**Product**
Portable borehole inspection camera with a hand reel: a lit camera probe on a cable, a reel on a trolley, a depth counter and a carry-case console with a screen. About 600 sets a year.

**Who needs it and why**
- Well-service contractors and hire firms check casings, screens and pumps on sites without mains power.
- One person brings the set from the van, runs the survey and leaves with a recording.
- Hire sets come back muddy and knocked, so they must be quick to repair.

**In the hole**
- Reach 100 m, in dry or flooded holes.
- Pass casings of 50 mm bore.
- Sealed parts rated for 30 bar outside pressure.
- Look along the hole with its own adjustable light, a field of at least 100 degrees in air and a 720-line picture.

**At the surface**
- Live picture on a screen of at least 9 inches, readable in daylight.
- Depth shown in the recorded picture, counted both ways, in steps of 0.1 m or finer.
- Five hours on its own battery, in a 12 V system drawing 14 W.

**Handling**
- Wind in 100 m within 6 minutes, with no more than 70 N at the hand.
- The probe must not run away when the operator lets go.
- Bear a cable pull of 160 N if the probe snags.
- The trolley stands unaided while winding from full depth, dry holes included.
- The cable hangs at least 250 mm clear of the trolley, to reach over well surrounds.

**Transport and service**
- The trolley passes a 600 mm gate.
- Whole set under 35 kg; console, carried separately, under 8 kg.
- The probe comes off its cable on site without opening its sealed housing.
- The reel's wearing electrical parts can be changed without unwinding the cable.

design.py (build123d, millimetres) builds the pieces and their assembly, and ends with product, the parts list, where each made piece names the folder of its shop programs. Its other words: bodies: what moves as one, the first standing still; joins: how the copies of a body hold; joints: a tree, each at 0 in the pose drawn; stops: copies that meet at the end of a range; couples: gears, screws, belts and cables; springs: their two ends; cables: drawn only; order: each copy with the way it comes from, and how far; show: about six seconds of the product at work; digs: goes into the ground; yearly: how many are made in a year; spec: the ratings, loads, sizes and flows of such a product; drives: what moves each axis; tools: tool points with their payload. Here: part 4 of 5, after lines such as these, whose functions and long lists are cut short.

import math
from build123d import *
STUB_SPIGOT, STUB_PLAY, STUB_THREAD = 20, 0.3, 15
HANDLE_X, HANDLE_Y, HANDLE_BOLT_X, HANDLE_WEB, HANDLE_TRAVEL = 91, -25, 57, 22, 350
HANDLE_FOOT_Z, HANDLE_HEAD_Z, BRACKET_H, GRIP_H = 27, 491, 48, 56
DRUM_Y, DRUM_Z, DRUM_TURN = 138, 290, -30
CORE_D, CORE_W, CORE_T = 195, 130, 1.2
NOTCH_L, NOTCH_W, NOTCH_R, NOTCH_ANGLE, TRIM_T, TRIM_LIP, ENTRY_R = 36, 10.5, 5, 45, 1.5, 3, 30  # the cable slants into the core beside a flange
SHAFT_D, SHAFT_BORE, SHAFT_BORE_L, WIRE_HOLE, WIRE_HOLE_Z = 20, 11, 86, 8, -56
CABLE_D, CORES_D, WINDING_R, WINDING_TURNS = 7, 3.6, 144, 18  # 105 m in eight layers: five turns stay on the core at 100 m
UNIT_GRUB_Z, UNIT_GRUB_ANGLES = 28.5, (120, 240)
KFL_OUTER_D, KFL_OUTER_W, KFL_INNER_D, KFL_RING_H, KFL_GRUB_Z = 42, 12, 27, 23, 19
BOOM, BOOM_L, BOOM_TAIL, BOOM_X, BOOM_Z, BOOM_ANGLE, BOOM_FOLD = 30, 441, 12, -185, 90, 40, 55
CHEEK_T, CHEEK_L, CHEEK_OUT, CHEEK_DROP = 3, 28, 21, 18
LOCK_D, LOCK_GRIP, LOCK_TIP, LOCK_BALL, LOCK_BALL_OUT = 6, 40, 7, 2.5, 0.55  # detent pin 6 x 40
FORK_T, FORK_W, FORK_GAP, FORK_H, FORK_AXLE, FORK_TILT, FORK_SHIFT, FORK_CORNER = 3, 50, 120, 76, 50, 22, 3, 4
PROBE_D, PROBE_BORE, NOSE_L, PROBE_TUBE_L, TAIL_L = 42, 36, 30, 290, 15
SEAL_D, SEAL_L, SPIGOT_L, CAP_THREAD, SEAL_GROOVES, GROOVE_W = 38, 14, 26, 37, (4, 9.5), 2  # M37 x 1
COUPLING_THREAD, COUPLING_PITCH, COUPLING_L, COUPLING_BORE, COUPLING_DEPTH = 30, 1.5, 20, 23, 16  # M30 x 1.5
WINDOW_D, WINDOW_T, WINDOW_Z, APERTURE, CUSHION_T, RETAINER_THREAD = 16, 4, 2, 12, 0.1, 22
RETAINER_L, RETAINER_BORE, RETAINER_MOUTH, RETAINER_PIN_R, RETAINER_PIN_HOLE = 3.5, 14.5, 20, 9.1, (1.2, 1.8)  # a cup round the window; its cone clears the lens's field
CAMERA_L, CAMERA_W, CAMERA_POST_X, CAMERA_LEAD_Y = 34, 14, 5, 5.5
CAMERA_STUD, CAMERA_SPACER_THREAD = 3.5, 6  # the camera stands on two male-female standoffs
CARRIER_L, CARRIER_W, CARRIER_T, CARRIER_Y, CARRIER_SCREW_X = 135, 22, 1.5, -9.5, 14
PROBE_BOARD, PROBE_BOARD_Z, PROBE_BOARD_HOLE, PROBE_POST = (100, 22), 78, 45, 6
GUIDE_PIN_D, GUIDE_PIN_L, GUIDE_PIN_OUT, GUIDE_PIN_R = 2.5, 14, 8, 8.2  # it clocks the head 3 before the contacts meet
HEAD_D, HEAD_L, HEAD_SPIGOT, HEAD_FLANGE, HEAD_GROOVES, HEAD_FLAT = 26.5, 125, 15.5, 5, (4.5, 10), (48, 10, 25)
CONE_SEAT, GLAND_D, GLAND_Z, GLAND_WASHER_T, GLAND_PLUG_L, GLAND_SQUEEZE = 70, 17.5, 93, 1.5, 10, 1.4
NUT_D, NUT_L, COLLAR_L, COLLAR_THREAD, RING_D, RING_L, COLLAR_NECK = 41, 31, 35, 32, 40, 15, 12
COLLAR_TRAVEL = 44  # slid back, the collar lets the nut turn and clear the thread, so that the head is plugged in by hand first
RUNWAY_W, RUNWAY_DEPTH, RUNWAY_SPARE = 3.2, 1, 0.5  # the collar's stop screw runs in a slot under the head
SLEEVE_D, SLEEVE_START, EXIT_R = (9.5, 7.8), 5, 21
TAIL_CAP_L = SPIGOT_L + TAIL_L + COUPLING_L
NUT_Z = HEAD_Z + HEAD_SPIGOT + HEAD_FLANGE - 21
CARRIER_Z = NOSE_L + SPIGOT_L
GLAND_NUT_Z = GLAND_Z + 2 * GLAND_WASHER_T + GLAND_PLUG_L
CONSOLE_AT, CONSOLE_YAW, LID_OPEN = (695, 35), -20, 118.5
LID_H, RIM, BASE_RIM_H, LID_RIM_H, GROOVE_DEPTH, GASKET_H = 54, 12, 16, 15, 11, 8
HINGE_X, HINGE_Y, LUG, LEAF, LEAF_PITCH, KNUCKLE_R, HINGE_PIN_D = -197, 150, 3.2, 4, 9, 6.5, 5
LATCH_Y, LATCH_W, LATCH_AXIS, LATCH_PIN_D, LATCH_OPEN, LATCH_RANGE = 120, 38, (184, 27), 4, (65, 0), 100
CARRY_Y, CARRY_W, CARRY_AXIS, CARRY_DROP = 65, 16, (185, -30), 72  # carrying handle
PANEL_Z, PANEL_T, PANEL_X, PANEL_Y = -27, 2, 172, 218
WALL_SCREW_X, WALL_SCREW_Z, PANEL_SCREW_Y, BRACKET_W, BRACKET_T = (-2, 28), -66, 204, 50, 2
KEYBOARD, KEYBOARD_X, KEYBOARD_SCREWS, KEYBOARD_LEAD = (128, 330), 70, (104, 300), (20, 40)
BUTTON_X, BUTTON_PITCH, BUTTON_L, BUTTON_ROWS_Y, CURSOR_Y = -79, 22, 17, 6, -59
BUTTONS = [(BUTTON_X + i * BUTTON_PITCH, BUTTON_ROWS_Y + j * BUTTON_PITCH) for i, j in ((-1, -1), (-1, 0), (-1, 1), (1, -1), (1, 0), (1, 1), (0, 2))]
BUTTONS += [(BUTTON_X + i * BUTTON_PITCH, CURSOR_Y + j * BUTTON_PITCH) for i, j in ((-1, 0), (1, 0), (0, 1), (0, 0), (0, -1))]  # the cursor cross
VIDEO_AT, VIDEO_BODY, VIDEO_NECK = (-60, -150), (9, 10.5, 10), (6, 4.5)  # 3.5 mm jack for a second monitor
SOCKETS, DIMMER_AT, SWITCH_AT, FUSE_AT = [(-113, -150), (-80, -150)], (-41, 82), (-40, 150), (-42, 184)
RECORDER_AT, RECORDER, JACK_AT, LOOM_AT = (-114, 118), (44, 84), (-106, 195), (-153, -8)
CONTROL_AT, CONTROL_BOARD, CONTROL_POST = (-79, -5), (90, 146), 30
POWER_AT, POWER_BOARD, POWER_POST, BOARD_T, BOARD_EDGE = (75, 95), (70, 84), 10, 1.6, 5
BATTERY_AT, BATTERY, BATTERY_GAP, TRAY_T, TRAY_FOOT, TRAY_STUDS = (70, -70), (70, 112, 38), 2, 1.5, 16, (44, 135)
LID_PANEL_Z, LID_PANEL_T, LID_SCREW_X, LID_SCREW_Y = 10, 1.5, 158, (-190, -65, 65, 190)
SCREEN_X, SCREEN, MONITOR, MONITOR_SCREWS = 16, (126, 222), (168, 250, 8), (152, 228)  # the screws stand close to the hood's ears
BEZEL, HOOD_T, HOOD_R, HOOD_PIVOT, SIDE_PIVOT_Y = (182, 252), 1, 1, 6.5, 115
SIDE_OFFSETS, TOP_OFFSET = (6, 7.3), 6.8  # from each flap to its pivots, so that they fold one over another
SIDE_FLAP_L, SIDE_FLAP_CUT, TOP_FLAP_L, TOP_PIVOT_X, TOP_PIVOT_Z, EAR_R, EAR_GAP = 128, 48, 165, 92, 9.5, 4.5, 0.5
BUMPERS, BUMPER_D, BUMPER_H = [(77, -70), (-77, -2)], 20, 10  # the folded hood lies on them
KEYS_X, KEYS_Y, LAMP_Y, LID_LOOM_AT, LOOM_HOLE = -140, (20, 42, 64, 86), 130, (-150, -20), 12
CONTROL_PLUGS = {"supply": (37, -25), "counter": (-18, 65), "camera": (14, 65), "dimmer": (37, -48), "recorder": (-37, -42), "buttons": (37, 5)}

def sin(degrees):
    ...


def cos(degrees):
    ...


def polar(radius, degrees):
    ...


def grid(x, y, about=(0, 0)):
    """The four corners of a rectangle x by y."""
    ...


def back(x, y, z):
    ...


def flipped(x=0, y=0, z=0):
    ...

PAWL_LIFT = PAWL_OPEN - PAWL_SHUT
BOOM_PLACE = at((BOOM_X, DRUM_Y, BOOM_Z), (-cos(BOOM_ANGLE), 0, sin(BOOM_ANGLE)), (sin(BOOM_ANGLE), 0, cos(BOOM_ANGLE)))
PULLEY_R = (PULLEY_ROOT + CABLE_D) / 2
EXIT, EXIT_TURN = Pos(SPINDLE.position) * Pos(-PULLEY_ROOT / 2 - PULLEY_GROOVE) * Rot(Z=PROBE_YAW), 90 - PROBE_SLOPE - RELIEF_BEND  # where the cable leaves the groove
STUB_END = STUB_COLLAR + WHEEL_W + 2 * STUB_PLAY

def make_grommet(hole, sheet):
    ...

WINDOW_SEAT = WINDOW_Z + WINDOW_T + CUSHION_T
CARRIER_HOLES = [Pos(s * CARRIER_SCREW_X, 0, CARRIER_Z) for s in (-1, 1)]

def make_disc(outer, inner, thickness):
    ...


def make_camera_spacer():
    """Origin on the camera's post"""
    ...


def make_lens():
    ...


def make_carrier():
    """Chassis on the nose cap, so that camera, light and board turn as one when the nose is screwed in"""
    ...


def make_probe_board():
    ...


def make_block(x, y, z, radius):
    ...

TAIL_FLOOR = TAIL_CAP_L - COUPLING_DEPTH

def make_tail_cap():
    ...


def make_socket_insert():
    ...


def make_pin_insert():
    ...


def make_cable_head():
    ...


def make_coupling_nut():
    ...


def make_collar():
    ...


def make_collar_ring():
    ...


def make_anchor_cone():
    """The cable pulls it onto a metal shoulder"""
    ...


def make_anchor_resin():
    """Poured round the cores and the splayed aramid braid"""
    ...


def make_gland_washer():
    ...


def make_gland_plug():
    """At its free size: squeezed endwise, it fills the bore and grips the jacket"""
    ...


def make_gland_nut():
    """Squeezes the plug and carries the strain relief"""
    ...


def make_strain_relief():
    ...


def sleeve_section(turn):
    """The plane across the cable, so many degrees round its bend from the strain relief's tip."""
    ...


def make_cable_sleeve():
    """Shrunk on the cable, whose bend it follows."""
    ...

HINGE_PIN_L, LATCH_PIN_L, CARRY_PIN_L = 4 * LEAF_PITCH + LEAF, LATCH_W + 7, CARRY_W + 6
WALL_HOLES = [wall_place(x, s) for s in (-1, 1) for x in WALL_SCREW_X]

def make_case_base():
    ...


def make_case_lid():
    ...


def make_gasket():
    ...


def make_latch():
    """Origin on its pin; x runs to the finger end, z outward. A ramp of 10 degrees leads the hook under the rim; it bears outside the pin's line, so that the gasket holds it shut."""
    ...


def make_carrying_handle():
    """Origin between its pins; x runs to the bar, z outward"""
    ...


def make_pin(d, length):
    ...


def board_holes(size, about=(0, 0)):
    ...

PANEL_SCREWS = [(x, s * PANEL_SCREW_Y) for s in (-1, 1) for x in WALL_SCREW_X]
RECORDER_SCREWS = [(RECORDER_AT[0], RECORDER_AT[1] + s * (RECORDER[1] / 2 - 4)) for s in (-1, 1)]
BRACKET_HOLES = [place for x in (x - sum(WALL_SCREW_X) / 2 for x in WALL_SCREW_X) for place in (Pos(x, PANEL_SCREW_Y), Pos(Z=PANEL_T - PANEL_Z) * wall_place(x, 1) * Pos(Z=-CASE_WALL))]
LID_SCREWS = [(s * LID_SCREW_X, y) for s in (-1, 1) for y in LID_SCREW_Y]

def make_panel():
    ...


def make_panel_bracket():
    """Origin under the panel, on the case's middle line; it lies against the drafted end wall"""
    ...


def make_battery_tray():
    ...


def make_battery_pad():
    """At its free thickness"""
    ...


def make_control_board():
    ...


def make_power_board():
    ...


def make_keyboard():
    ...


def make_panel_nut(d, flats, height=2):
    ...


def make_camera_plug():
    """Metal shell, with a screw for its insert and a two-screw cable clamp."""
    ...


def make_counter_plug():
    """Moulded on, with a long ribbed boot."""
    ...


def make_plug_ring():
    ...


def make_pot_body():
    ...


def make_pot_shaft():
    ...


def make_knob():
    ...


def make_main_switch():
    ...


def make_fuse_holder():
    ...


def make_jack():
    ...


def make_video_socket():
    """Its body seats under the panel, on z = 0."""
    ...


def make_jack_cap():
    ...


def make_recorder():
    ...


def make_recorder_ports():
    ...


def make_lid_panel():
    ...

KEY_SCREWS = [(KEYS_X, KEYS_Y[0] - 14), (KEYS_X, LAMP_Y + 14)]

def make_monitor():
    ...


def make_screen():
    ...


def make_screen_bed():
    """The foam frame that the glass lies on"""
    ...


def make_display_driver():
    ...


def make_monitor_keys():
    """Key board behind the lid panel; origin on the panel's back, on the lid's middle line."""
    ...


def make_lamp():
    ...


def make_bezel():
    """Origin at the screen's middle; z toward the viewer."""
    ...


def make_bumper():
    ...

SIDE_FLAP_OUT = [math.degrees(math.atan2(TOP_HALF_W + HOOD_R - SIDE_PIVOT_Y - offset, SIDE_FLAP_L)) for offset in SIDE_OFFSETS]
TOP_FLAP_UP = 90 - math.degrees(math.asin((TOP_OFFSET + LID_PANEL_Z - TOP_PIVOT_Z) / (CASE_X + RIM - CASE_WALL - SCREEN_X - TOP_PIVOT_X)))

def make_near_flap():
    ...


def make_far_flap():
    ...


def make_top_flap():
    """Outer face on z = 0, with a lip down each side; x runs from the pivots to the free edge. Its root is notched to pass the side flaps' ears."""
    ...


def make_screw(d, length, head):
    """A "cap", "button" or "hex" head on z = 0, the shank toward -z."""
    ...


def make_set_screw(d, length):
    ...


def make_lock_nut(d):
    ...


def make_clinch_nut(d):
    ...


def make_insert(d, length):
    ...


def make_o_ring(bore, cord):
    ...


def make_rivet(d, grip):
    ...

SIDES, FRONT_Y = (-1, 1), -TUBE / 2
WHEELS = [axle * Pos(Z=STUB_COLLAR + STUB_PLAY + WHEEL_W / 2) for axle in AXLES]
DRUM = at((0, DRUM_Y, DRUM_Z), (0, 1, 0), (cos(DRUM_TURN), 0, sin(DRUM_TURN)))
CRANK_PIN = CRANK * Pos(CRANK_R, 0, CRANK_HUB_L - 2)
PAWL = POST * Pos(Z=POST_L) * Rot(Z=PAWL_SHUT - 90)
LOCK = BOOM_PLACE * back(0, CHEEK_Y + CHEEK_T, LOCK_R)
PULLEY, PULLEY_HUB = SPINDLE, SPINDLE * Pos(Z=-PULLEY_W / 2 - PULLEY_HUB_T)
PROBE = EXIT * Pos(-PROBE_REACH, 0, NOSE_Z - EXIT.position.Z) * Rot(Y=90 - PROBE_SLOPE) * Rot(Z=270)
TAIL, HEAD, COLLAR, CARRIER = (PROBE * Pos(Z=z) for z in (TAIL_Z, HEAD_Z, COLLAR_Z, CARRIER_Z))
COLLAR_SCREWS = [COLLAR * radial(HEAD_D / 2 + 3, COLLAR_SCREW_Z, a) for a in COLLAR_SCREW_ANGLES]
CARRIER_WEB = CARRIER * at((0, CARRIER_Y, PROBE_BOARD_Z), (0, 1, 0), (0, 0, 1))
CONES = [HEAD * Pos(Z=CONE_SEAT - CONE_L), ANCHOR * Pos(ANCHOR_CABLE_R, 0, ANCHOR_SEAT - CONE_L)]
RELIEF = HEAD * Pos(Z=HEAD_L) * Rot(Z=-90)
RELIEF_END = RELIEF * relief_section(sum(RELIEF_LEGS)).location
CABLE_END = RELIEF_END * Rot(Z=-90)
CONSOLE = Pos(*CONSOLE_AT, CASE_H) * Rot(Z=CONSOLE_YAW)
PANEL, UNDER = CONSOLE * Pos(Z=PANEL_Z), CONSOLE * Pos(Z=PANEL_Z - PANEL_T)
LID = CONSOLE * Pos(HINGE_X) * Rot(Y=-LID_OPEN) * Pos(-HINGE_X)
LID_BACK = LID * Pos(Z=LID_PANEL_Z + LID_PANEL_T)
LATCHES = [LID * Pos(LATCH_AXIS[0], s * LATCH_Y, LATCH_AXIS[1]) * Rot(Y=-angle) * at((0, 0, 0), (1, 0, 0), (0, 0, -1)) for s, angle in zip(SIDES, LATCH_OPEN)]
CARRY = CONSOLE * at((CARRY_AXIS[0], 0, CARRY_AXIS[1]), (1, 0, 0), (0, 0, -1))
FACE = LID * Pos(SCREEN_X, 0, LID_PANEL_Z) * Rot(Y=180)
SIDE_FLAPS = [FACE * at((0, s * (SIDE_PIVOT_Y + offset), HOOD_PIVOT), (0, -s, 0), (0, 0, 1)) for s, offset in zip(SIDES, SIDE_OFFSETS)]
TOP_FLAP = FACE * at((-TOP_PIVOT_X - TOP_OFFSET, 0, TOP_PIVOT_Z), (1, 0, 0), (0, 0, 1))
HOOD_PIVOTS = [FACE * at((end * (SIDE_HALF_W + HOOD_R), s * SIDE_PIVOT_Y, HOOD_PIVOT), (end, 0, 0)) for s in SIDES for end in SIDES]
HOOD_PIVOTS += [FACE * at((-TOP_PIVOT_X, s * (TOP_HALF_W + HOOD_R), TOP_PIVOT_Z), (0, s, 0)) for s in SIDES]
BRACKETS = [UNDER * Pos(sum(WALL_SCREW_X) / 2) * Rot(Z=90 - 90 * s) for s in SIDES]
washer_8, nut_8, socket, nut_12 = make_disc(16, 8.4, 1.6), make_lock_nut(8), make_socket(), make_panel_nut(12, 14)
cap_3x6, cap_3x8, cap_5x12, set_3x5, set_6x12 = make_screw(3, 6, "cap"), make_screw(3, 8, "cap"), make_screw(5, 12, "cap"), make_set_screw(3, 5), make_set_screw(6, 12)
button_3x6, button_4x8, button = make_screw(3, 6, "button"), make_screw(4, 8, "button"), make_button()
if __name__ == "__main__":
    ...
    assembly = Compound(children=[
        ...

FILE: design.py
        PROBE * Pos(Z=WINDOW_SEAT + 1.5) * make_lens(),  # Lens-1
        CARRIER * make_carrier(),  # Carrier-1
        *[CARRIER * Pos(s * CAMERA_POST_X, 0, CARRIER_T) * make_screw(2, 6, "cap") for s in SIDES],  # Camera screw
        *[PROBE * Pos(s * CAMERA_POST_X, 0, CAMERA_L) * make_camera_spacer() for s in SIDES],  # Camera spacer
        CARRIER * Pos(0, CAMERA_LEAD_Y, CARRIER_T) * make_grommet(6, CARRIER_T),  # Carrier grommet-1
        *[PROBE * hole * Pos(Z=CARRIER_T) * cap_3x6 for hole in CARRIER_HOLES],  # Carrier screw
        *[CARRIER_WEB * Pos(s * PROBE_BOARD_HOLE) * make_disc(4.2, 3, PROBE_POST) for s in SIDES],  # Probe standoff
        CARRIER_WEB * Pos(Z=PROBE_POST) * make_probe_board(),  # Probe board-1
        *[CARRIER_WEB * Pos(s * PROBE_BOARD_HOLE, 0, PROBE_POST + BOARD_T) * cap_3x6 for s in SIDES],  # Probe board screw
        CARRIER_WEB * flipped() * make_block(40, 18, 4, 1.5),  # Desiccant-1
        TAIL * make_tail_cap(),  # Tail cap-1
        TAIL * Pos(0, GUIDE_PIN_R, TAIL_FLOOR + GUIDE_PIN_OUT - GUIDE_PIN_L) * make_pin(GUIDE_PIN_D, GUIDE_PIN_L),  # Guide pin-1
        TAIL * Pos(Z=TAIL_FLOOR) * make_socket_insert(),  # Socket insert-1
        HEAD * make_pin_insert(),  # Pin insert-1
        HEAD * make_cable_head(),  # Cable head-1
        *[HEAD * Pos(Z=z + GROOVE_W / 2) * make_o_ring(20.5, 1.5) for z in HEAD_GROOVES],  # Spigot seal
        PROBE * Pos(Z=NUT_Z) * make_coupling_nut(),  # Coupling nut-1
        COLLAR * make_collar(),  # Collar-1
        COLLAR * Pos(Z=COLLAR_NECK) * make_collar_ring(),  # Collar ring-1
        COLLAR_SCREWS[0] * make_set_screw(3, 3 + RUNWAY_DEPTH),  # Collar stop screw-1
        *[place * make_set_screw(3, 3) for place in COLLAR_SCREWS[1:]],  # Collar screw
        *[cone * make_anchor_cone() for cone in CONES],  # Anchor cone
        *[cone * make_anchor_resin() for cone in CONES],  # Anchor resin
        *[HEAD * Pos(Z=z) * make_gland_washer() for z in (GLAND_Z, GLAND_NUT_Z - GLAND_WASHER_T)],  # Gland washer
        HEAD * Pos(Z=GLAND_Z + GLAND_WASHER_T - GLAND_SQUEEZE / 2) * make_gland_plug(),  # Gland plug-1
        HEAD * Pos(Z=GLAND_NUT_Z) * make_gland_nut(),  # Gland nut-1
        RELIEF * make_strain_relief(),  # Strain relief-1
        CABLE_END * make_cable_sleeve(),  # Cable sleeve-1
        CONSOLE * make_case_base(),  # Case base-1
        CARRY * make_carrying_handle(),  # Carrying handle-1
        *[CARRY * back(0, s * CARRY_Y - CARRY_PIN_L / 2, 0) * make_pin(LATCH_PIN_D, CARRY_PIN_L) for s in SIDES],  # Carrying handle pin
        *[bracket * make_panel_bracket() for bracket in BRACKETS],  # Panel bracket
        *[bracket * hole * flipped(z=-BRACKET_T) * make_clinch_nut(4) for bracket in BRACKETS for hole in BRACKET_HOLES],  # Bracket nut
        *[CONSOLE * hole * make_disc(9, 4.3, 0.8) for hole in WALL_HOLES],  # Wall seal
        *[CONSOLE * hole * Pos(Z=0.8) * make_screw(4, 10, "button") for hole in WALL_HOLES],  # Wall screw
        UNDER * make_panel(),  # Panel-1
        *[PANEL * Pos(xy) * button_4x8 for xy in PANEL_SCREWS],  # Panel screw
        PANEL * Pos(KEYBOARD_X) * make_keyboard(),  # Keyboard-1
        *[UNDER * flipped(*xy) * cap_3x6 for xy in grid(*KEYBOARD_SCREWS, (KEYBOARD_X, 0))],  # Keyboard screw
        *[PANEL * Pos(xy) * button for xy in BUTTONS],  # Button
        *[UNDER * flipped(*xy) * nut_12 for xy in BUTTONS],  # Button nut
        PANEL * Pos(SOCKETS[0]) * socket,  # Counter socket-1
        PANEL * Pos(SOCKETS[1]) * socket,  # Camera socket-1
        *[UNDER * flipped(*xy) * nut_12 for xy in SOCKETS],  # Socket nut
        PANEL * Pos(SOCKETS[0]) * make_counter_plug(),  # Counter plug-1
        PANEL * Pos(SOCKETS[0]) * make_plug_ring(),  # Counter plug ring-1
        PANEL * Pos(SOCKETS[1]) * make_camera_plug(),  # Camera plug-2
        PANEL * Pos(SOCKETS[1]) * make_plug_ring(),  # Camera plug ring-2
        UNDER * Pos(DIMMER_AT) * make_pot_body(),  # Dimmer-1
        UNDER * Pos(DIMMER_AT) * make_pot_shaft(),  # Dimmer shaft-1
        PANEL * Pos(DIMMER_AT) * make_panel_nut(7, 10),  # Dimmer nut-1
        PANEL * Pos(*DIMMER_AT, 1) * make_knob(),  # Knob-1
        PANEL * Pos(*DIMMER_AT, 16) * make_disc(22, 0, 0.6),  # Knob inlay-1
        PANEL * Pos(SWITCH_AT) * make_main_switch(),  # Main switch-1
        UNDER * flipped(*SWITCH_AT) * make_panel_nut(16, 19, 3),  # Switch nut-1
        PANEL * Pos(FUSE_AT) * make_fuse_holder(),  # Fuse holder-1
        UNDER * flipped(*FUSE_AT) * nut_12,  # Fuse nut-1
        PANEL * Pos(JACK_AT) * make_jack(),  # Charging socket-1
        UNDER * flipped(*JACK_AT) * make_panel_nut(8, 11),  # Charging socket nut-1
        PANEL * Pos(JACK_AT) * make_jack_cap(),  # Charging socket cap-1
        UNDER * Pos(VIDEO_AT) * make_video_socket(),  # Video socket-1
        PANEL * Pos(VIDEO_AT) * make_panel_nut(VIDEO_NECK[0], 8),  # Video socket nut-1
        PANEL * Pos(RECORDER_AT) * make_recorder(),  # Recorder-1

        PANEL * Pos(*RECORDER_AT, -2) * make_recorder_ports(),  # Recorder ports-1
        *[PANEL * Pos(*xy, 2) * button_3x6 for xy in RECORDER_SCREWS],  # Recorder screw
        *[UNDER * flipped(*xy) * make_clinch_nut(3) for xy in RECORDER_SCREWS],  # Recorder nut
        PANEL * Pos(LOOM_AT) * make_grommet(LOOM_HOLE, PANEL_T),  # Panel grommet-1
        *[PANEL * flipped(*xy) * make_disc(4.2, 3, CONTROL_POST) for xy in board_holes(CONTROL_BOARD, CONTROL_AT)],  # Control standoff
        PANEL * flipped(*CONTROL_AT, -CONTROL_POST) * make_control_board(),  # Control board-1
        *[PANEL * flipped(*xy, -CONTROL_POST - BOARD_T) * cap_3x6 for xy in board_holes(CONTROL_BOARD, CONTROL_AT)],  # Control board screw
        *[PANEL * flipped(*xy) * make_disc(4.2, 3, POWER_POST) for xy in board_holes(POWER_BOARD, POWER_AT)],  # Power standoff
        PANEL * flipped(*POWER_AT, -POWER_POST) * make_power_board(),  # Power board-1
        *[PANEL * flipped(*xy, -POWER_POST - BOARD_T) * cap_3x6 for xy in board_holes(POWER_BOARD, POWER_AT)],  # Power board screw
        UNDER * flipped(*BATTERY_AT) * make_battery_pad(),  # Battery pad-1
        UNDER * flipped(*BATTERY_AT, -BATTERY_GAP) * make_block(*BATTERY, 6),  # Battery-1
        UNDER * Pos(BATTERY_AT) * make_battery_tray(),  # Battery tray-1
        *[PANEL * flipped(*xy) * make_pin(3, 10) for xy in grid(*TRAY_STUDS, BATTERY_AT)],  # Tray stud
        *[UNDER * flipped(*xy, -TRAY_T) * make_lock_nut(3) for xy in grid(*TRAY_STUDS, BATTERY_AT)],  # Tray nut
        LID * make_case_lid(),  # Case lid-1
        *[CONSOLE * back(HINGE_X, s * HINGE_Y - HINGE_PIN_L / 2, 0) * make_pin(HINGE_PIN_D, HINGE_PIN_L) for s in SIDES],  # Hinge pin
        LID * Pos(Z=GROOVE_DEPTH) * make_gasket(),  # Gasket-1
        *[latch * make_latch() for latch in LATCHES],  # Latch
        *[latch * back(0, -LATCH_PIN_L / 2, 0) * make_pin(LATCH_PIN_D, LATCH_PIN_L) for latch in LATCHES],  # Latch pin
        LID * Pos(Z=LID_PANEL_Z) * make_lid_panel(),  # Lid panel-1
        *[LID_BACK * flipped(*xy) * make_insert(3, 5) for xy in LID_SCREWS],  # Lid insert
        *[LID * flipped(*xy, LID_PANEL_Z) * button_3x6 for xy in LID_SCREWS],  # Lid panel screw
        LID_BACK * Pos(LID_LOOM_AT) * make_grommet(LOOM_HOLE, LID_PANEL_T),  # Lid grommet-1
        LID_BACK * Pos(SCREEN_X) * make_monitor(),  # Monitor-1
        LID_BACK * Pos(SCREEN_X, 0, 0.3) * make_screen(),  # Screen-1
        LID_BACK * Pos(SCREEN_X, 0, 1.5) * make_screen_bed(),  # Screen bed-1
        LID_BACK * Pos(SCREEN_X, 0, MONITOR[2]) * make_display_driver(),  # Display driver-1
        LID_BACK * Pos(KEYS_X) * make_monitor_keys(),  # Monitor keys-1
        LID_BACK * Pos(KEYS_X, LAMP_Y) * make_lamp(),  # Monitor lamp-1
        *[LID * flipped(*xy, LID_PANEL_Z) * button_3x6 for xy in KEY_SCREWS],  # Key board screw
        FACE * make_bezel(),  # Bezel-1
        *[FACE * Pos(*xy, HOOD_T) * button_3x6 for xy in grid(*MONITOR_SCREWS)],  # Bezel screw
        *[FACE * flipped(*xy, HOOD_T) * make_bumper() for xy in BUMPERS],  # Hood bumper
        SIDE_FLAPS[0] * make_near_flap(),  # Near flap-1
        SIDE_FLAPS[1] * make_far_flap(),  # Far flap-1
        TOP_FLAP * make_top_flap(),  # Top flap-1
        *[pivot * Pos(Z=-EAR_GAP) * make_disc(7, 3.2, EAR_GAP) for pivot in HOOD_PIVOTS],  # Hood spring washer
        *[pivot * Pos(Z=HOOD_T) * make_rivet(3, 2 * HOOD_T + EAR_GAP) for pivot in HOOD_PIVOTS],  # Hood rivet
    ])


# The product
def point(place, x=0, y=0, z=0):
    return [round(v, 3) for v in (place * Pos(x, y, z)).position]


def way(place, x=0, y=0, z=0):
    return [round(v, 5) for v in (place * Pos(x, y, z)).position - place.position]


def copies(text):
    """Copy names from a list such as "Shaft, Hub-2, Hub screw-1..4"."""
    names = []
    for item in text.split(", "):
        name, _, numbers = item.partition("-")
        first, _, last = (numbers or "1").partition("..")
        names += [item] if item.startswith("@") else [f"{name}-{k}" for k in range(int(first), int(last or first) + 1)]
    return names


def thread(male, d, pitch, start, end):
    start, end = ([0, 0, p] if isinstance(p, (int, float)) else list(p) for p in (start, end))
    return {"male": male, "d": d, "pitch": pitch, "from": start, "to": end}


def made(name, material, finish, *threads):
    return {name: {"folder": name.lower().replace(" ", "_"), "material": material, "finish": finish, **({"threads": list(threads)} if threads else {})}}


def unit(name, sold_as, material, finish, grams, *threads, **more):
    return {name: {"bought": sold_as, "material": material, "finish": finish, "grams": grams, **({"threads": list(threads)} if threads else {}), **more}}


def standard(size, names, finish="stainless steel"):
    return {name: {"bought": size, "finish": finish} for name in names.split(", ")}


def put(text, direction, travel):
    return {"put": copies(text), "from": list(direction), "travel": travel}


def each(text, directions, travel):
    return [{"put": [name], "from": list(direction), "travel": travel} for name, direction in zip(copies(text), directions)]


def first(text):
    return {"put": copies(text)}


def group(name, *steps):
    return {"group": name, "steps": list(steps)}


def joined(kind, text, others):
    """Joins between copies taken in pairs; one copy on either side joins all on the other."""
    a, b = copies(text), copies(others)
    return [[a[k % len(a)], b[k % len(b)], kind] for k in range(max(len(a), len(b)))]


def hinge(name, on, moves, place, axis, **more):
    return {"name": name, "type": "hinge", "on": on, "moves": moves, "at": point(place), "axis": way(place, *axis), **more}


def run(body, place, *points):
    """Points of a cable on one body: (x, y, z), or with the cable's direction as three more numbers."""
    return [(body, point(place, *p[:3]), way(place, *p[3:]) if p[3:] else None) for p in points]


def cable(d, *runs, finish="black rubber"):
    stops = [stop for points in runs for stop in points]
    through = []
    for k, (body, p, direction) in enumerate(stops):
        legs = [(Vector(b[1]) - Vector(a[1])).normalized() for a, b in zip(stops[max(k - 1, 0):], stops[max(k, 1):k + 2])]
        through.append([body, p, direction or [round(v, 4) for v in sum(legs, Vector()).normalized()]])
    return {"d": d, "finish": finish, "through": through}


WORLD, X, Y, Z, LEFT, NEAR, BELOW = Location(), (1, 0, 0), (0, 1, 0), (0, 0, 1), (-1, 0, 0), (0, -1, 0), (0, 0, -1)
STEEL, ALU, SHEET_ALU, INOX = "mild steel S235", "aluminium 6061-T6", "aluminium 5052-H32", "stainless steel 304"
BLACK, BLUE, PLASTIC, RUBBER = "#232326 paint", "#3f83e0 paint", "#2b2b30 plastic", "black rubber"
WHEEL, HANDLE, CRANK_UNIT = "solid rubber wheel 115 x 45, plain bore 12", "telescopic trolley handle with push-button detent lock, 350 travel", "crank handle 150 with revolving grip, steel hub, bore 16 with keyway"
BEARING_UNIT, SLIP_RING = "two-bolt flange bearing UCFL204, bore 20, locked by two M6 set screws", "capsule slip ring 22 mm, 6 ways, 2 A"
CAMERA, RECORDER_UNIT = "board camera 14 x 14, 1/3 inch 720p AHD, 120 degree lens, 5 V 0.8 W", "AHD recorder module with text overlay, SD and USB, 12 V 3 W"
MONITOR_KIT, KEY_KIT, POT, KNOB = "10.1 inch LCD panel with its video driver board, 12 V 6 W", "monitor key board with pilot lamp, 3.3 V", "rotary potentiometer 16 mm, 10k linear, D shaft, M7", "control knob 32 for a 6 mm D shaft"
CASE, PULLEY_BEARING = "protective case 450 x 350 x 200 with gasket, two latches and a folding handle", "sealed flanged stainless ball bearing F688-2RS, 8 x 16 x 5"
RESIN, CRANK_BEARING = "two-part epoxy potting resin", "two-bolt flange bearing KFL004, die-cast housing, sealed insert, bore 20, locked by two M5 set screws"
DETENT_PIN = "detent pin 6 x 40 with ring, stainless, 17 kN double shear"
# The camera's lead has five contacts and the counter's four, so that the encoder can't be plugged into 12 V
GX_SOCKET, GX_PLUG = "GX12 panel socket, front mounting, 5 pins, 125 V 3 A", "GX12 cable plug, 5 contacts, 125 V 3 A"
GX_COUNTER, GX_MOULDED = "GX12 panel socket, front mounting, 4 pins, 125 V 5 A", "GX12 cable plug, 4 contacts, 125 V 5 A, moulded on"
GX_THREADS, GX_RING = (thread(True, 12, 1, 0, -5.5), thread(True, 12, 1, 2.5, 9)), thread(False, 12, 1, 4, 9)
FORE, AFT = way(PROBE, z=-1), way(PROBE, z=1)
OUT, IN = way(LID, z=-1), way(LID, z=1)
PAY_OUT = math.radians(WINDING_R - CABLE_D / 2)  # mm of cable a degree, on the full drum
CORD_AT, SLEEVE_TOP = point(EXIT), CABLE_END * sleeve_section(EXIT_TURN - SLEEVE_START).location
PLUMB, SHOW_TURN = 55, 200

pieces = {
    **{k: v for name in ("Axle tube", "Rear tube", "Side rail", "Foot", "Upright", "Brace", "Top bar", "Cross member", "Bow", "Holster", "Holster ear", "Boom quadrant", "Boom stop",
                         "Side plate", "Boom", "Fork", "Hub plate", "Ratchet wheel", "Pawl") for k, v in made(name, STEEL, BLACK).items()},
    **made("Stub axle", STEEL, BLACK, thread(True, 10, 1.5, STUB_END + 2, STUB_END + STUB_THREAD)), **made("Flange", "steel DC01", BLUE), **made("Core", "steel DC01", BLUE), **made("Shaft", "steel C45", "zinc steel"),
    **made("Hub", ALU, "#232326 aluminium"), **made("Plain hub", ALU, "#232326 aluminium"), **made("Pawl stop", "free-cutting steel 11SMnPb30", "zinc steel"),
    **made("Anchor ring", ALU, "aluminium"), **made("Tie rod", ALU, "aluminium"), **made("Pawl post", "free-cutting steel 11SMnPb30", "zinc steel"), **made("Pawl spring", INOX, "stainless steel"),
    **made("Shaft pilot", "acetal (POM)", PLASTIC), **made("Holster floor", "acetal (POM)", PLASTIC), **made("Cable keeper", ALU, "#232326 aluminium"),
    **made("Slip ring housing", ALU, "#5a58d8 aluminium"), **made("Pulley", ALU, "#c02a3c aluminium"), **made("Pulley hub", ALU, "#c02a3c aluminium"), **made("Spindle", "stainless steel 303", "stainless steel"),
    **made("Encoder housing", ALU, "#4f55cc aluminium"), **made("Encoder cap", "acetal (POM)", PLASTIC),
    **made("Bearing cap", ALU, "#232326 aluminium"),
    **made("Pressure tube", INOX, "stainless steel", thread(False, CAP_THREAD, 1, SEAL_L + 0.5, 27), thread(False, CAP_THREAD, 1, PROBE_TUBE_L - SEAL_L - 0.5, PROBE_TUBE_L - 27)),
    **made("Nose cap", INOX, "stainless steel", thread(True, CAP_THREAD, 1, NOSE_L + SEAL_L + 2, NOSE_L + SPIGOT_L), thread(False, RETAINER_THREAD, 0.75, 0, RETAINER_L - 1)),
    **made("Window retainer", INOX, "stainless steel", thread(True, RETAINER_THREAD, 0.75, 0, RETAINER_L)),
    **made("Tail cap", INOX, "stainless steel", thread(True, CAP_THREAD, 1, 0, SPIGOT_L - SEAL_L - 2), thread(True, COUPLING_THREAD, COUPLING_PITCH, SPIGOT_L + TAIL_L + 3, TAIL_CAP_L)),
    **made("Window cushion", "PET", "clear"), **made("LED cover", "PC", "clear"), **made("Carrier", SHEET_ALU, "aluminium"),
    **made("Cable head", ALU, "#18181a aluminium", thread(False, 20, 1.5, HEAD_L, HEAD_L - 15)), **made("Coupling nut", INOX, "stainless steel", thread(False, COUPLING_THREAD, COUPLING_PITCH, 0, 17)),
    **made("Collar", ALU, "aluminium", thread(True, COLLAR_THREAD, 1.5, COLLAR_NECK + 2.5, COLLAR_L)), **made("Collar ring", ALU, "aluminium", thread(False, COLLAR_THREAD, 1.5, 0, RING_L)),
    **made("Anchor cone", "brass C360", "brass"), **made("Gland washer", INOX, "stainless steel"), **made("Gland plug", "rubber NBR", RUBBER),
    **made("Gland nut", INOX, "stainless steel", thread(True, 20, 1.5, 5, HEAD_L - GLAND_NUT_Z)),
    **made("Panel", SHEET_ALU, "#38383e paint"), **made("Lid panel", SHEET_ALU, "#38383e paint"), **made("Panel bracket", "galvanised steel DX51D", "zinc steel"), **made("Battery tray", SHEET_ALU, "aluminium"),
    **{k: v for name in ("Bezel", "Near flap", "Far flap", "Top flap") for k, v in made(name, SHEET_ALU, BLACK).items()},
    **{k: v for name in ("Encoder board", "Probe board", "Control board", "Power board") for k, v in made(name, "FR4", "green plastic").items()}, **made("LED board", "FR4", "#8a3a26 plastic"),
    **unit("Tube plug", "ribbed rubber foot plug for tube 22 x 22", "rubber", RUBBER, 3), **unit("Tyre", WHEEL, "rubber", RUBBER, 260), **unit("Wheel centre", WHEEL, "PA6", PLASTIC, 70),
    **unit("Handle frame", HANDLE, "aluminium", PLASTIC, 420), **unit("Handle tube", HANDLE, "aluminium", "aluminium", 65), **unit("Handle grip", HANDLE, "ABS", PLASTIC, 85),
    **unit("Handle button", HANDLE, "ABS", "#38383e plastic", 8),
    **unit("Cable winding", "camera cable 7 mm, three cores of 0.5 mm2 and a 75 ohm coax, aramid braid, 105 m", "rubber", RUBBER, 6300, flexible=True),
    **unit("Core grommet", "rubber grommet strip for 1.2 mm sheet, cut to 50", "rubber", RUBBER, 1, flexible=True), **unit("Panel grommet", "rubber grommet for a 12 mm hole, 12 x 8, 2 mm panel", "rubber", RUBBER, 1, flexible=True),
    **unit("Lid grommet", "rubber grommet for a 12 mm hole, 12 x 8, 1.5 mm panel", "rubber", RUBBER, 1, flexible=True), **unit("Carrier grommet", "rubber grommet for a 6 mm hole, 6 x 4, 1.5 mm panel", "rubber", RUBBER, 0.2, flexible=True),
    **unit("Rotor sleeve", "silicone sleeve 11.2 x 7.6 x 8", "silicone", "white rubber", 0.5), **unit("Battery pad", "self-adhesive foam pad, 3 thick", "foam", RUBBER, 2),
    **unit("Anchor resin", RESIN, "resin", "black plastic", 0.7), **unit("Lead potting", RESIN, "resin", "black plastic", 0.1), **unit("Magnet", "diametrally magnetised disc 6 x 3", "NdFeB", "nickel", 0.6),
    **unit("Case base", CASE, "PP", PLASTIC, 1405), **unit("Case lid", CASE, "PP", PLASTIC, 880), **unit("Latch", CASE, "PA6", PLASTIC, 27), **unit("Carrying handle", CASE, "PP", PLASTIC, 23),
    **unit("Hinge pin", CASE, INOX, "stainless steel", 6), **unit("Latch pin", CASE, INOX, "stainless steel", 4.4), **unit("Gasket", CASE, "foam", RUBBER, 30),
    **unit("Lock pin", DETENT_PIN, INOX, "blackened steel", 12.6), **unit("Lock pin ring", DETENT_PIN, INOX, "stainless steel", 1),
    **unit("Spring pin", "grooved pin with neck DIN 1469, 5 x 16", "steel", "zinc steel", 2.3),
    **unit("Pulley bearing inner", PULLEY_BEARING, "stainless steel 420", "stainless steel", 1.3), **unit("Pulley bearing outer", PULLEY_BEARING, "stainless steel 420", "stainless steel", 3.1),
    **unit("Carrying handle pin", CASE, INOX, "stainless steel", 2.2),
    **unit("Camera spacer", "round standoff M2 x 22, male-female, outside 4", "brass", "brass", 2.2,
           thread(True, 2, 0.4, 0, -CAMERA_STUD), thread(False, 2, 0.4, CARRIER_Z - CAMERA_L, CARRIER_Z - CAMERA_L - CAMERA_SPACER_THREAD)),
    **unit("Cable splice", "keyed in-line connector 9 x 16, 5 ways, 2 A, crimp contacts", "PA6", PLASTIC, 1.5), **unit("Key", "parallel key DIN 6885 A 5 x 5 x 18", "steel C45", "steel", 3.3),
    **unit("Bearing housing", BEARING_UNIT, "cast iron", "zinc", 300), **unit("Bearing outer ring", BEARING_UNIT, "bearing steel 100Cr6", "blackened steel", 88),
    **unit("Bearing inner ring", BEARING_UNIT, "bearing steel 100Cr6", "steel", 72,
           *[thread(False, 6, 1, (*polar(10, a), UNIT_GRUB_Z), (*polar(14.1, a), UNIT_GRUB_Z)) for a in UNIT_GRUB_ANGLES]),
    **unit("Crank bearing housing", CRANK_BEARING, "zinc", "zinc", 105), **unit("Crank bearing outer ring", CRANK_BEARING, "bearing steel 100Cr6", "blackened steel", 48),
    **unit("Crank bearing inner ring", CRANK_BEARING, "bearing steel 100Cr6", "steel", 42,
           *[thread(False, 5, 0.8, (*polar(SHAFT_D / 2, a), KFL_GRUB_Z), (*polar(KFL_INNER_D / 2, a), KFL_GRUB_Z)) for a in UNIT_GRUB_ANGLES]),
    **unit("Pawl grip", "vinyl grip for flat bar 16 x 4", "TPE", "#3f83e0 plastic", 4),
    **unit("Crank", CRANK_UNIT, "PA6-GF30", PLASTIC, 170), **unit("Crank spindle", CRANK_UNIT, "steel", "zinc steel", 58), **unit("Crank grip", CRANK_UNIT, "PA6", PLASTIC, 35),
    **unit("Crank cap", "hub cap 24 for a crank handle", "HDPE", PLASTIC, 1), **unit("Crank washer", "large washer ISO 7093 M6", INOX, "stainless steel", 2.8),
    **unit("Slip ring stator", SLIP_RING, "ABS", PLASTIC, 12), **unit("Slip ring rotor", SLIP_RING, "ABS", PLASTIC, 8),
    **{k: v for name, sold_as in (("Hub socket", GX_SOCKET), ("Camera socket", GX_SOCKET), ("Encoder socket", GX_COUNTER), ("Counter socket", GX_COUNTER))
       for k, v in unit(name, sold_as, "zinc", "nickel", 6, *GX_THREADS).items()},
    **unit("Camera plug", GX_PLUG, "zinc", "nickel", 10), **unit("Camera plug ring", GX_PLUG, "zinc", "nickel", 3, GX_RING),
    **unit("Encoder plug", GX_MOULDED + ", short", "PVC", PLASTIC, 6), **unit("Encoder plug ring", GX_MOULDED + ", short", "PA6", PLASTIC, 1, GX_RING),
    **unit("Counter plug", GX_MOULDED, "PVC", PLASTIC, 9), **unit("Counter plug ring", GX_MOULDED, "PA6", PLASTIC, 1, GX_RING),
    **unit("Handle spacer", "steel spacer sleeve 9.9 x 6.4 x 20", "steel", "zinc steel", 7), **unit("Tube spacer", "steel spacer sleeve 11.9 x 8.4 x 20", "steel", "zinc steel", 9),
    **unit("Cross member spacer", "steel spacer sleeve 13.9 x 10.5 x 20", "steel", "zinc steel", 10),
    **unit("Window", "sapphire window 16 x 4", "glass", "clear", 3.2), **unit("Lens", CAMERA, "glass", "clear", 0.2),
    **unit("Camera", CAMERA, "ABS", PLASTIC, 12, *[thread(False, 2, 0.4, (s * CAMERA_POST_X, 0, CAMERA_L), (s * CAMERA_POST_X, 0, CAMERA_L - 4.5)) for s in SIDES]),
    **unit("Desiccant", "silica gel sachet 2 g", "paper", "white plastic", 2),
    **unit("Socket insert", "keyed contact insert 12 mm, 5 gilded sockets with solder cups, 5 A", "PBT-GF30", PLASTIC, 4), **unit("Pin insert", "keyed contact insert 12 mm, 5 gilded pins with solder cups, 5 A", "PBT-GF30", PLASTIC, 4),
    **unit("Strain relief", "spring bend protector under a rubber wrap, for 7 mm cable", "rubber", RUBBER, 70, flexible=True),
    **unit("Cable sleeve", "heat-shrink sleeve with adhesive", "PVC", RUBBER, 1),
    **unit("Keyboard", "mini USB keyboard, 5 V 0.1 W", "ABS", PLASTIC, 290, *[thread(False, 3, 0.5, (*xy, 0), (*xy, 4.6)) for xy in grid(*KEYBOARD_SCREWS)]),
    **unit("Button", "panel push button 12 mm, momentary, raised, solder lugs, 2 A", INOX, "stainless steel", 7, thread(True, 12, 1, 0, -12)),
    **{k: v for name in ("Button nut", "Socket nut", "Fuse nut") for k, v in unit(name, "panel nut M12 x 1", "brass", "nickel", 1, thread(False, 12, 1, 0, 2)).items()},
    **unit("Dimmer", POT, "zinc", "steel", 6, thread(True, 7, 0.75, 0, 6)), **unit("Dimmer shaft", POT, "aluminium", "aluminium", 2),
    **unit("Dimmer nut", "panel nut M7 x 0.75", "brass", "nickel", 0.7, thread(False, 7, 0.75, 0, 2)),
    **unit("Knob", KNOB, "ABS", PLASTIC, 8), **unit("Knob inlay", KNOB, "aluminium", "aluminium", 0.6),
    **unit("Main switch", "latching push switch 16 mm, red, 12 V 5 A", "PC", "#c4202a plastic", 9, thread(True, 16, 1, 0, -16)),
    **unit("Switch nut", "panel nut M16 x 1", "brass", "nickel", 2.5, thread(False, 16, 1, 0, 3)),
    **unit("Fuse holder", "panel fuse holder with fuse 5 x 20, T 2.5 A", "bakelite", PLASTIC, 7, thread(True, 12, 1, 0, -10)),
    **standard("JACK 5.5x2.1", "Charging socket", PLASTIC), **unit("Charging socket nut", "panel nut M8 x 1", "brass", "nickel", 0.8, thread(False, 8, 1, 0, 2)),
    **unit("Charging socket cap", "rubber dust cap for a 5.5 x 2.1 socket", "rubber", RUBBER, 0.7),
    **unit("Video socket", "jack socket 3.5 mm, panel, for video 1 V", "PA6", PLASTIC, 1.2, thread(True, VIDEO_NECK[0], 0.5, 0, VIDEO_NECK[1])),
    **unit("Video socket nut", "panel nut M6 x 0.5", "brass", "blackened steel", 0.4, thread(False, VIDEO_NECK[0], 0.5, 0, 2)),
    **unit("Recorder", RECORDER_UNIT, "ABS", "white plastic", 120), **unit("Recorder ports", RECORDER_UNIT, "ABS", "grey plastic", 4),
    **unit("Battery", "lithium-ion pack 3S4P 11.1 V 8.8 Ah with protection board and thermistor", "PVC", "#2a62c8 plastic", 590),
    **unit("Monitor", MONITOR_KIT, "steel", "steel", 480, *[thread(False, 3, 0.5, (*xy, 0), (*xy, 6)) for xy in grid(*MONITOR_SCREWS)]),
    **unit("Screen", MONITOR_KIT, "glass", "#101418 plastic", 110), **unit("Screen bed", MONITOR_KIT, "foam", RUBBER, 1), **unit("Display driver", MONITOR_KIT, "FR4", "green plastic", 45),
    **unit("Monitor keys", KEY_KIT, "FR4", "chrome", 22, *[thread(False, 3, 0.5, (0, y, 0), (0, y, 6.6)) for _, y in KEY_SCREWS]), **unit("Monitor lamp", KEY_KIT, "PC", "#3c32b4 plastic", 1),
    **standard("ISO7089 M10", "Axle washer, Cross member washer"), **standard("ISO7040 M10", "Axle nut, Bearing nut"), **standard("ISO4017 M6x55", "Handle bolt"), **standard("ISO7040 M6", "Handle nut"),
    **standard("ISO4762 M5x12", "Hub screw, Ratchet screw, Tie screw, Keeper screw"), **standard("ISO4026 M6x12", "Hub set screw, Anchor screw"), **standard("ISO4026 M6x5", "Bearing set screw"),
    **standard("ISO7089 M8", "Side plate washer"), **standard("ISO7040 M8", "Side plate nut, Boom nut, Crank bearing nut"), **standard("ISO4026 M5x5", "Crank bearing set screw"),
    **standard("ISO4017 M6x35", "Holster bolt"), **standard("ISO7040 M6", "Holster nut"),
    **standard("ISO4017 M10x50", "Cross member bolt"), **standard("ISO4017 M8x25", "Bearing bolt"), **standard("ISO4017 M8x40", "Side plate bolt"), **standard("ISO4017 M8x16", "Post bolt"),
    **standard("ISO4017 M8x50", "Boom bolt", "blackened steel"), **standard("NYLON M8", "Boom washer", "white plastic"), **standard("DIN6799 8", "Pawl clip"), **standard("ISO4017 M6x16", "Stop bolt"),
    **standard("ISO4762 M6x12", "Crank screw"), **standard("ISO4026 M3x5", "Stator screw"), **standard("ISO4026 M3x3", "Collar screw"), **standard("ISO4026 M3x4", "Collar stop screw"),
    **standard("ISO4762 M3x8", "Housing screw", "blackened steel"), **standard("ISO4762 M3x6", "Carrier screw, Probe board screw, Keyboard screw, Control board screw, Power board screw"),
    **standard("ISO4762 M3x18", "Pulley screw"), **standard("DIN6799 6", "Spindle clip"), **standard("ISO4026 M4x5", "Pulley set screw"), **standard("ISO4762 M3x8", "Encoder screw"), **standard("ISO4762 M3x10", "Bearing cap screw"),
    **standard("ISO4762 M2x5", "Encoder cap screw", "blackened steel"), **standard("ORING 23.5x1.5", "Encoder seal", RUBBER), **standard("ISO4762 M2x6", "Camera screw"),
    **standard("ORING 16x1.5", "Window seal", RUBBER), **standard("ORING 35.5x1.5", "Housing seal", RUBBER), **standard("ORING 20.5x1.5", "Spigot seal", RUBBER),
    **standard("ORING 34.5x1.5", "Outer LED seal", RUBBER), **standard("ORING 24x1.5", "Inner LED seal", RUBBER), **standard("FOOT 20x10", "Hood bumper", RUBBER), **standard("NYLON M4", "Wall seal", "white plastic"),
    **standard("STANDOFF M3x6", "Probe standoff"), **standard("STANDOFF M3x30", "Control standoff"), **standard("STANDOFF M3x10", "Power standoff"), **standard("STUD M3x10", "Tray stud"),
    **standard("ISO10511 M3", "Tray nut"), **standard("ISO2338 2.5x14", "Guide pin"), **standard("CLINCH M4", "Bracket nut"), **standard("CLINCH M3", "Recorder nut"),
    **standard("ISO7380 M4x10", "Wall screw"), **standard("ISO7380 M4x8", "Panel screw"), **standard("ISO7380 M3x6", "Recorder screw, Key board screw, Bezel screw, Lid panel screw", "blackened steel"),
    **standard("INSERT M3x5", "Lid insert", "brass"), **standard("DIN137 M3", "Hood spring washer"), **standard("RIVET 3x2.5", "Hood rivet", "blackened steel"),
}

bodies = {
    "frame": ["Axle tube-1"],
    "left wheel": copies("Tyre-1, Wheel centre-1"),
    "right wheel": copies("Tyre-2, Wheel centre-2"),
    "pull handle": copies("Handle tube-1..2, Handle grip, Handle button"),
    "drum": copies("Shaft, Flange-1..2, Core, Cable winding, Core grommet, Hub plate-1..2, Plain hub, Hub, Hub screw-1..8, Hub set screw-1..2, Key-1..2, Tie rod-1..4, Tie screw-1..8, Anchor ring, Anchor screw, "
                   "Anchor cone-2, Anchor resin-2, Cable splice, Ratchet wheel, Ratchet screw-1..4, Bearing inner ring, Bearing set screw-1..2, Crank bearing inner ring, Crank bearing set screw-1..2, "
                   "Crank, Crank spindle, Crank washer, Crank screw, Crank cap, Slip ring rotor, Rotor sleeve"),
    "crank grip": copies("Crank grip"),
    "pawl": copies("Pawl, Pawl grip, Spring pin"),
    "boom": copies("Boom, Fork, Pulley bearing outer-1..2, Encoder housing, Encoder screw-1..4, Encoder board, Encoder seal, Encoder cap, Encoder cap screw-1..2, Encoder socket, Encoder plug, "
                   "Encoder plug ring, Bearing cap, Bearing cap screw-1..4, Cable keeper, Keeper screw"),
    "lock pin": copies("Lock pin, Lock pin ring"),
    "pulley": copies("Pulley, Pulley hub, Pulley screw-1..4, Pulley set screw, Spindle, Spindle clip, Magnet, Pulley bearing inner-1..2"),
    "cable end": copies("Cable sleeve"),
    "cable head": copies("Cable head, Pin insert, Spigot seal-1..2, Anchor cone, Anchor resin, Gland washer-1..2, Gland plug, Gland nut, Strain relief"),
    "coupling nut": copies("Coupling nut"),
    "probe": copies("Nose cap, Window retainer, Window, Window cushion, Window seal, LED cover, Outer LED seal, Inner LED seal, LED board, Lead potting, Pressure tube, Housing seal-1..4, Camera, Lens, "
                    "Carrier, Carrier grommet, Camera spacer-1..2, Camera screw-1..2, Carrier screw-1..2, "
                    "Probe standoff-1..2, Probe board, Probe board screw-1..2, Desiccant, Tail cap, Guide pin, Socket insert"),
    "collar": copies("Collar, Collar ring, Collar stop screw, Collar screw-1..2"),
    "carrying handle": copies("Carrying handle"),
    "dimmer": copies("Dimmer shaft, Knob, Knob inlay"),
    "dust cap": copies("Charging socket cap"),
    "counter plug": copies("Counter plug, Counter plug ring"),
    "camera plug": copies("Camera plug-2, Camera plug ring-2"),
    "lid": copies("Case lid, Gasket, Latch pin-1..2, Lid panel, Lid insert-1..8, Lid panel screw-1..8, Lid grommet, Monitor, Screen, Screen bed, Display driver, Monitor keys, Monitor lamp, Key board screw-1..2, Bezel, Bezel screw-1..4, "
                  "Hood bumper-1..2, Hood spring washer-1..6, Hood rivet-1..6"),
    "near latch": copies("Latch-1"),
    "far latch": copies("Latch-2"),
    "near flap": copies("Near flap"),
    "far flap": copies("Far flap"),
    "top flap": copies("Top flap"),
}

joins = [
    # The frame and the boom are MIG welded. Screws without a lock nut get thread locker on the drum, the pawl's posts, the pulley and its keeper
    *joined("weld", "Axle tube", "Side rail-1..2, Upright-1..2, Brace-1..2, Stub axle-1..2"), *joined("weld", "Rear tube", "Side rail-1..2, Foot-1..2"), *joined("weld", "Side rail-1..2", "Foot-1..2"),
    *joined("weld", "Upright-1..2", "Brace-1..2"), *joined("weld", "Top bar", "Upright-1..2"), *joined("weld", "Cross member", "Upright-1..2"), *joined("weld", "Bow", "Upright-1..2"),
    *joined("weld", "Holster", "Brace-1, Holster ear-1..2"), *joined("weld", "Side rail-1", "Boom quadrant-1..2"), *joined("weld", "Boom", "Fork"),
    *joined("weld", "Boom quadrant-1", "Boom stop-1..2"), *joined("weld", "Boom quadrant-2", "Boom stop-1..2"), *joined("clamp", "Holster", "Holster floor"),
    *joined("press", "Tube plug-1..4", "Foot-1..2, Bow, Bow"), *joined("press", "Pawl grip, Spring pin", "Pawl"), *joined("press", "Crank cap", "Crank"), *joined("press", "Key-1..2", "Shaft"),
    *joined("glue", "Magnet", "Spindle"), *joined("press", "Guide pin", "Tail cap"), *joined("glue", "Nose cap", "LED cover, LED board, Lead potting"), *joined("glue", "Desiccant", "Carrier"),
    *joined("glue", "Anchor resin-1..2", "Anchor cone-1..2"), *joined("glue", "Anchor cone-1..2", "Cable head, Anchor ring"), *joined("glue", "Encoder board", "Encoder housing"),
    *joined("glue", "Socket insert, Pin insert", "Tail cap, Cable head"), *joined("glue", "Strain relief", "Gland nut, Cable sleeve"), *joined("press", "Probe standoff-1..2", "Carrier"),
    *joined("press", "Panel", "Control standoff-1..4, Power standoff-1..4, Tray stud-1..4, Recorder nut-1..2"), *joined("press", "Knob", "Dimmer shaft"),
    *joined("glue", "Display driver", "Monitor"), *joined("glue", "Screen bed", "Monitor, Screen"), *joined("solder", "Monitor lamp", "Monitor keys"), *joined("glue", "Battery", "Battery tray"),
    *joined("glue", "Core grommet", "Core"), *joined("press", "Rotor sleeve", "Shaft, Slip ring rotor"),
    *joined("press", "Panel bracket-1", "Bracket nut-1..4"), *joined("press", "Panel bracket-2", "Bracket nut-5..8"), *joined("glue", "Battery pad", "Panel"), *joined("glue", "Bezel", "Hood bumper-1..2"),
    *joined("snap", "Carrier grommet, Panel grommet, Lid grommet", "Carrier, Panel, Lid panel"),
    *joined("press", "Case lid", "Lid insert-1..8"),  # they are melted in
]

LOCK_FREE, LOCK_OUT = LOCK_GRIP + CHEEK_T, LOCK_GRIP + LOCK_TIP + 2  # the pin is clear of the boom, then of the far cheek too
COUPLING_PULL = 24  # thread, spigot and contacts are then all clear
UNCOUPLED = COUPLING_PULL / COUPLING_PITCH * 360
HOOD_SHUT = {"near flap": 90, "far flap": 90}
UNPLUGGED = 420 * 360
joints = [
    hinge("drum", "frame", "drum", DRUM, BELOW, after={"pawl": PAWL_LIFT}),
    hinge("crank grip", "drum", "crank grip", CRANK_PIN, Z),
    hinge("pawl", "frame", "pawl", PAWL, Z, range=[0, PAWL_LIFT]),
    hinge("boom", "frame", "boom", BOOM_PLACE, Y, range=[0, BOOM_FOLD], holds_by=["Lock pin-1", "Boom-1"],
          after={"lock pin": LOCK_FREE, "swing": PLUMB, "pawl": PAWL_LIFT, "drum": 360}),
    {"name": "lock pin", "type": "slide", "on": "frame", "moves": "lock pin", "at": point(LOCK), "axis": Y, "range": [0, LOCK_OUT], "comes_out": True},
    hinge("pulley", "boom", "pulley", PULLEY, Z),
    {"name": "depth", "type": "cord", "on": "boom", "moves": "cable end", "at": CORD_AT, "axis": BELOW, "range": [0, 100000], "after": {"swing": PLUMB, "pawl": PAWL_LIFT}},
    hinge("swing", "cable end", "cable head", RELIEF_END * Pos(Z=-2), X, range=[0, PLUMB], flexes="Strain relief-1"),
    # The quick coupling: the collar slides back, the captive nut is unscrewed, and the probe comes off its thread and off the cable head's spigot
    {"name": "collar", "type": "slide", "on": "cable head", "moves": "collar", "at": point(COLLAR), "axis": AFT, "range": [0, COLLAR_TRAVEL], "holds_by": ["Collar screw-1", "Cable head-1"]},
    hinge("coupling nut", "cable head", "coupling nut", PROBE * Pos(Z=NUT_Z), Z, range=[0, UNCOUPLED], after={"collar": COLLAR_TRAVEL}),

    {"name": "probe", "type": "slide", "on": "cable head", "moves": "probe", "at": point(HEAD), "axis": FORE, "range": [0, COUPLING_PULL], "comes_out": True, "after": {"collar": COLLAR_TRAVEL}},
    hinge("left wheel", "frame", "left wheel", WHEELS[0], Z),
    hinge("right wheel", "frame", "right wheel", WHEELS[1], Z),
    {"name": "pull handle", "type": "slide", "on": "frame", "moves": "pull handle", "at": [0, HANDLE_Y, HANDLE_HEAD_Z], "axis": Z, "range": [0, HANDLE_TRAVEL], "holds_by": ["Handle frame-1", "Handle tube-1"]},
    *[{"name": name, "type": "screw", "on": "frame", "moves": name, "at": point(PANEL, *xy), "axis": Z, "pitch": 1, "range": [0, UNPLUGGED], "comes_out": True}
      for name, xy in zip(("counter plug", "camera plug"), SOCKETS)],
    {"name": "dust cap", "type": "slide", "on": "frame", "moves": "dust cap", "at": point(PANEL, *JACK_AT), "axis": Z, "range": [0, 10], "loose": True},
    hinge("dimmer", "frame", "dimmer", PANEL * Pos(DIMMER_AT), Z, range=[-150, 150], holds_by=["Dimmer-1", "Dimmer shaft-1"]),
    hinge("carrying handle", "frame", "carrying handle", CARRY, NEAR, range=[-4, 138], holds_by="hand"),
    hinge("lid", "frame", "lid", CONSOLE * Pos(HINGE_X), Y, range=[0, LID_OPEN], holds_by="hand", after={**HOOD_SHUT, "top flap": 90, "far latch": 60, "counter plug": UNPLUGGED, "camera plug": UNPLUGGED}),
    *[hinge(name, "lid", name, latch, NEAR, range=[-angle, LATCH_RANGE - angle], holds_by=[f"Latch pin-{k}", f"Latch-{k}"])
      for k, name, latch, angle in zip((1, 2), ("near latch", "far latch"), LATCHES, LATCH_OPEN)],
    hinge("near flap", "lid", "near flap", SIDE_FLAPS[0] * Pos(Z=SIDE_OFFSETS[0]), NEAR, range=[-SIDE_FLAP_OUT[0], 90], holds_by=["Hood spring washer-1", "Near flap-1"]),
    hinge("far flap", "lid", "far flap", SIDE_FLAPS[1] * Pos(Z=SIDE_OFFSETS[1]), NEAR, range=[-SIDE_FLAP_OUT[1], 90], holds_by=["Hood spring washer-3", "Far flap-1"], after={"near flap": 90}),
    hinge("top flap", "lid", "top flap", TOP_FLAP * Pos(Z=TOP_OFFSET), NEAR, range=[-TOP_FLAP_UP, 90], holds_by=["Hood spring washer-5", "Top flap-1"],
          after={**HOOD_SHUT, "near latch": LATCH_RANGE - LATCH_OPEN[0], "far latch": LATCH_RANGE - LATCH_OPEN[1]}),
]

stops = [{"joint": joint, "at": value, "between": copies(pair)} for joint, value, pair in (
    ("pawl", 0, "Pawl, Ratchet wheel"), ("pawl", PAWL_LIFT, "Pawl, Pawl stop"), ("boom", 0, "Boom, Boom stop-1"), ("boom", BOOM_FOLD, "Boom, Boom stop-2"), ("lock pin", 0, "Lock pin, Boom quadrant-1"),
    ("probe", 0, "Tail cap, Cable head"), ("collar", 0, "Collar, Coupling nut"), ("collar", COLLAR_TRAVEL, "Collar stop screw, Cable head"), ("dust cap", 0, "Charging socket cap, Charging socket"),
    ("pull handle", 0, "Handle grip, Handle frame"), ("pull handle", HANDLE_TRAVEL, "Handle tube, Handle frame"), ("lid", 0, "Case lid, Case base"), ("lid", LID_OPEN, "Case lid, Case base"),
    ("near flap", -SIDE_FLAP_OUT[0], "Near flap, Top flap"), ("near flap", 90, "Near flap, Hood bumper-2"), ("far flap", -SIDE_FLAP_OUT[1], "Far flap, Top flap"), ("far flap", 90, "Far flap, Near flap"),
    ("top flap", -TOP_FLAP_UP, "Top flap, Case lid"), ("top flap", 90, "Top flap, Far flap"))]

CONTROL_FACE, POWER_FACE, RECORDER_FOOT = -CONTROL_POST - BOARD_T, -POWER_POST - BOARD_T, -62
DOWNWARD, UPWARD = (0, 0, -1), (0, 0, 1)


def wire(d, start, end, sag, finish="black rubber"):
    """A lead that hangs in a loop under the panel between two terminals, (x, y, z) from the panel's face."""
    middle = ((start[0] + end[0]) / 2, (start[1] + end[1]) / 2, -sag)
    return cable(d, run("frame", PANEL, (*start, *DOWNWARD), middle, (*end, *UPWARD)), finish=finish)


def control(x, y):
    """A connector on the control board."""
    return CONTROL_AT[0] + x, CONTROL_AT[1] - y, CONTROL_FACE


def power(x, y):
    """A connector on the power board."""
    return POWER_AT[0] + x, POWER_AT[1] - y, POWER_FACE


def button_lead(k):
    """Two wires from a button's lugs, over the control board and round its edge to their plug."""
    (x, y), (plug_x, plug_y, _), over, edge = BUTTONS[k], control(*CONTROL_PLUGS["buttons"]), 4 - CONTROL_POST, CONTROL_AT[0] + CONTROL_BOARD[0] / 2
    way_y = plug_y + 2.5 * (sorted(BUTTONS, key=lambda xy: xy[::-1]).index((x, y)) - len(BUTTONS) / 2)
    return cable(1.5, run("frame", PANEL, (x, y, -BUTTON_L, *DOWNWARD), (x + 9, y, over, *X), (edge, way_y, over, *X), (edge + 10, way_y, over - 10, *DOWNWARD),
                          (plug_x + 9, way_y, over - 20, *LEFT), (plug_x, way_y, over - 11, *UPWARD), (plug_x, way_y, CONTROL_FACE, *UPWARD)))


ENTRY_TOP = CORE_D / 2 + TRIM_T + CABLE_D / 2 + 0.2
ENTRY = DRUM * Rot(Z=NOTCH_ANGLE - math.degrees(NOTCH_L / CORE_D)) * Pos(ENTRY_TOP - ENTRY_R, 0, CORE_W / 2 - (NOTCH_W - TRIM_T) / 2)  # the centre of the cable's bend into the core

# The emptied trolley restores 25 N m. With the boom low it tips at 70 N of pull, and at 52 N while it is cranked: 1.4 times what 100 m weigh in water.
# For a dry hole the boom is locked at BOOM_STEEP before the run: it then tips at 175 N, and at 98 N while cranked, against the 80 N of 100 m.
# The trolley has no outrigger: to wind in from a deep dry hole, or to free a snag, the operator sets a foot on the rear tube's far end; 150 N there add 50 N m.
# Rails. Battery 11.1 V, 8.8 Ah: fuse 2.5 A, main switch, power board. A 19 V adaptor feeds the board's charger: 12.6 V, 1.5 A, from 0 to 40 C by the pack's thermistor.
#   12 V, 0.8 A: recorder, and through its loom the monitor; the recorder's USB port feeds the keyboard.
#   12 V, 0.25 A behind a 0.5 A polyfuse: control board, camera lead, slip ring, main cable (7 ohms), probe board, LED ring (a steady 0 to 0.15 A).
#   5 V, 0.1 A from the power board: control board, dimmer, and through the counter lead the encoder.
#   5 V, 0.16 A from the probe board: camera.
# Signals. Encoder A and B, dimmer and buttons go to the control board; its PWM, smoothed in the probe, sets the LED current through the main cable's third core.
# Video and its screen have two of the five ways to themselves, and end in the control board's difference amplifier, so that the drop along the supply's return stays out of the image.
# The recorder gets video, and depth and keys on a serial line; its second output goes to the video socket. No motor: the drum is cranked by hand.
cables = [
    # Main cable: winding, pulley, probe
    cable(CABLE_D, run("frame", WORLD, (polar(WINDING_R + 3.5, 40)[0], 160, DRUM_Z + polar(WINDING_R + 3.5, 40)[1], -sin(40), 0, cos(40)), (0, 156, 463), (-110, 152, 486), (-280, 146, 505), (-390, 142, 501),
                       (-476, 139, 486)), run("boom", PULLEY * Rot(Z=-FORK_TILT), *[(*polar(PULLEY_R, a), 0, *polar(1, a + 90), 0) for a in (114, 147)]), run("boom", WORLD, (*CORD_AT, *DOWNWARD))),
    cable(CABLE_D, run("boom", WORLD, (*CORD_AT, *DOWNWARD)), run("cable end", SLEEVE_TOP, (0, 0, 0, *DOWNWARD))),
    cable(CABLE_D, run("cable end", SLEEVE_TOP, (0, 0, 0, *DOWNWARD)), run("cable end", CABLE_END, (0, 0, 0, *DOWNWARD))),
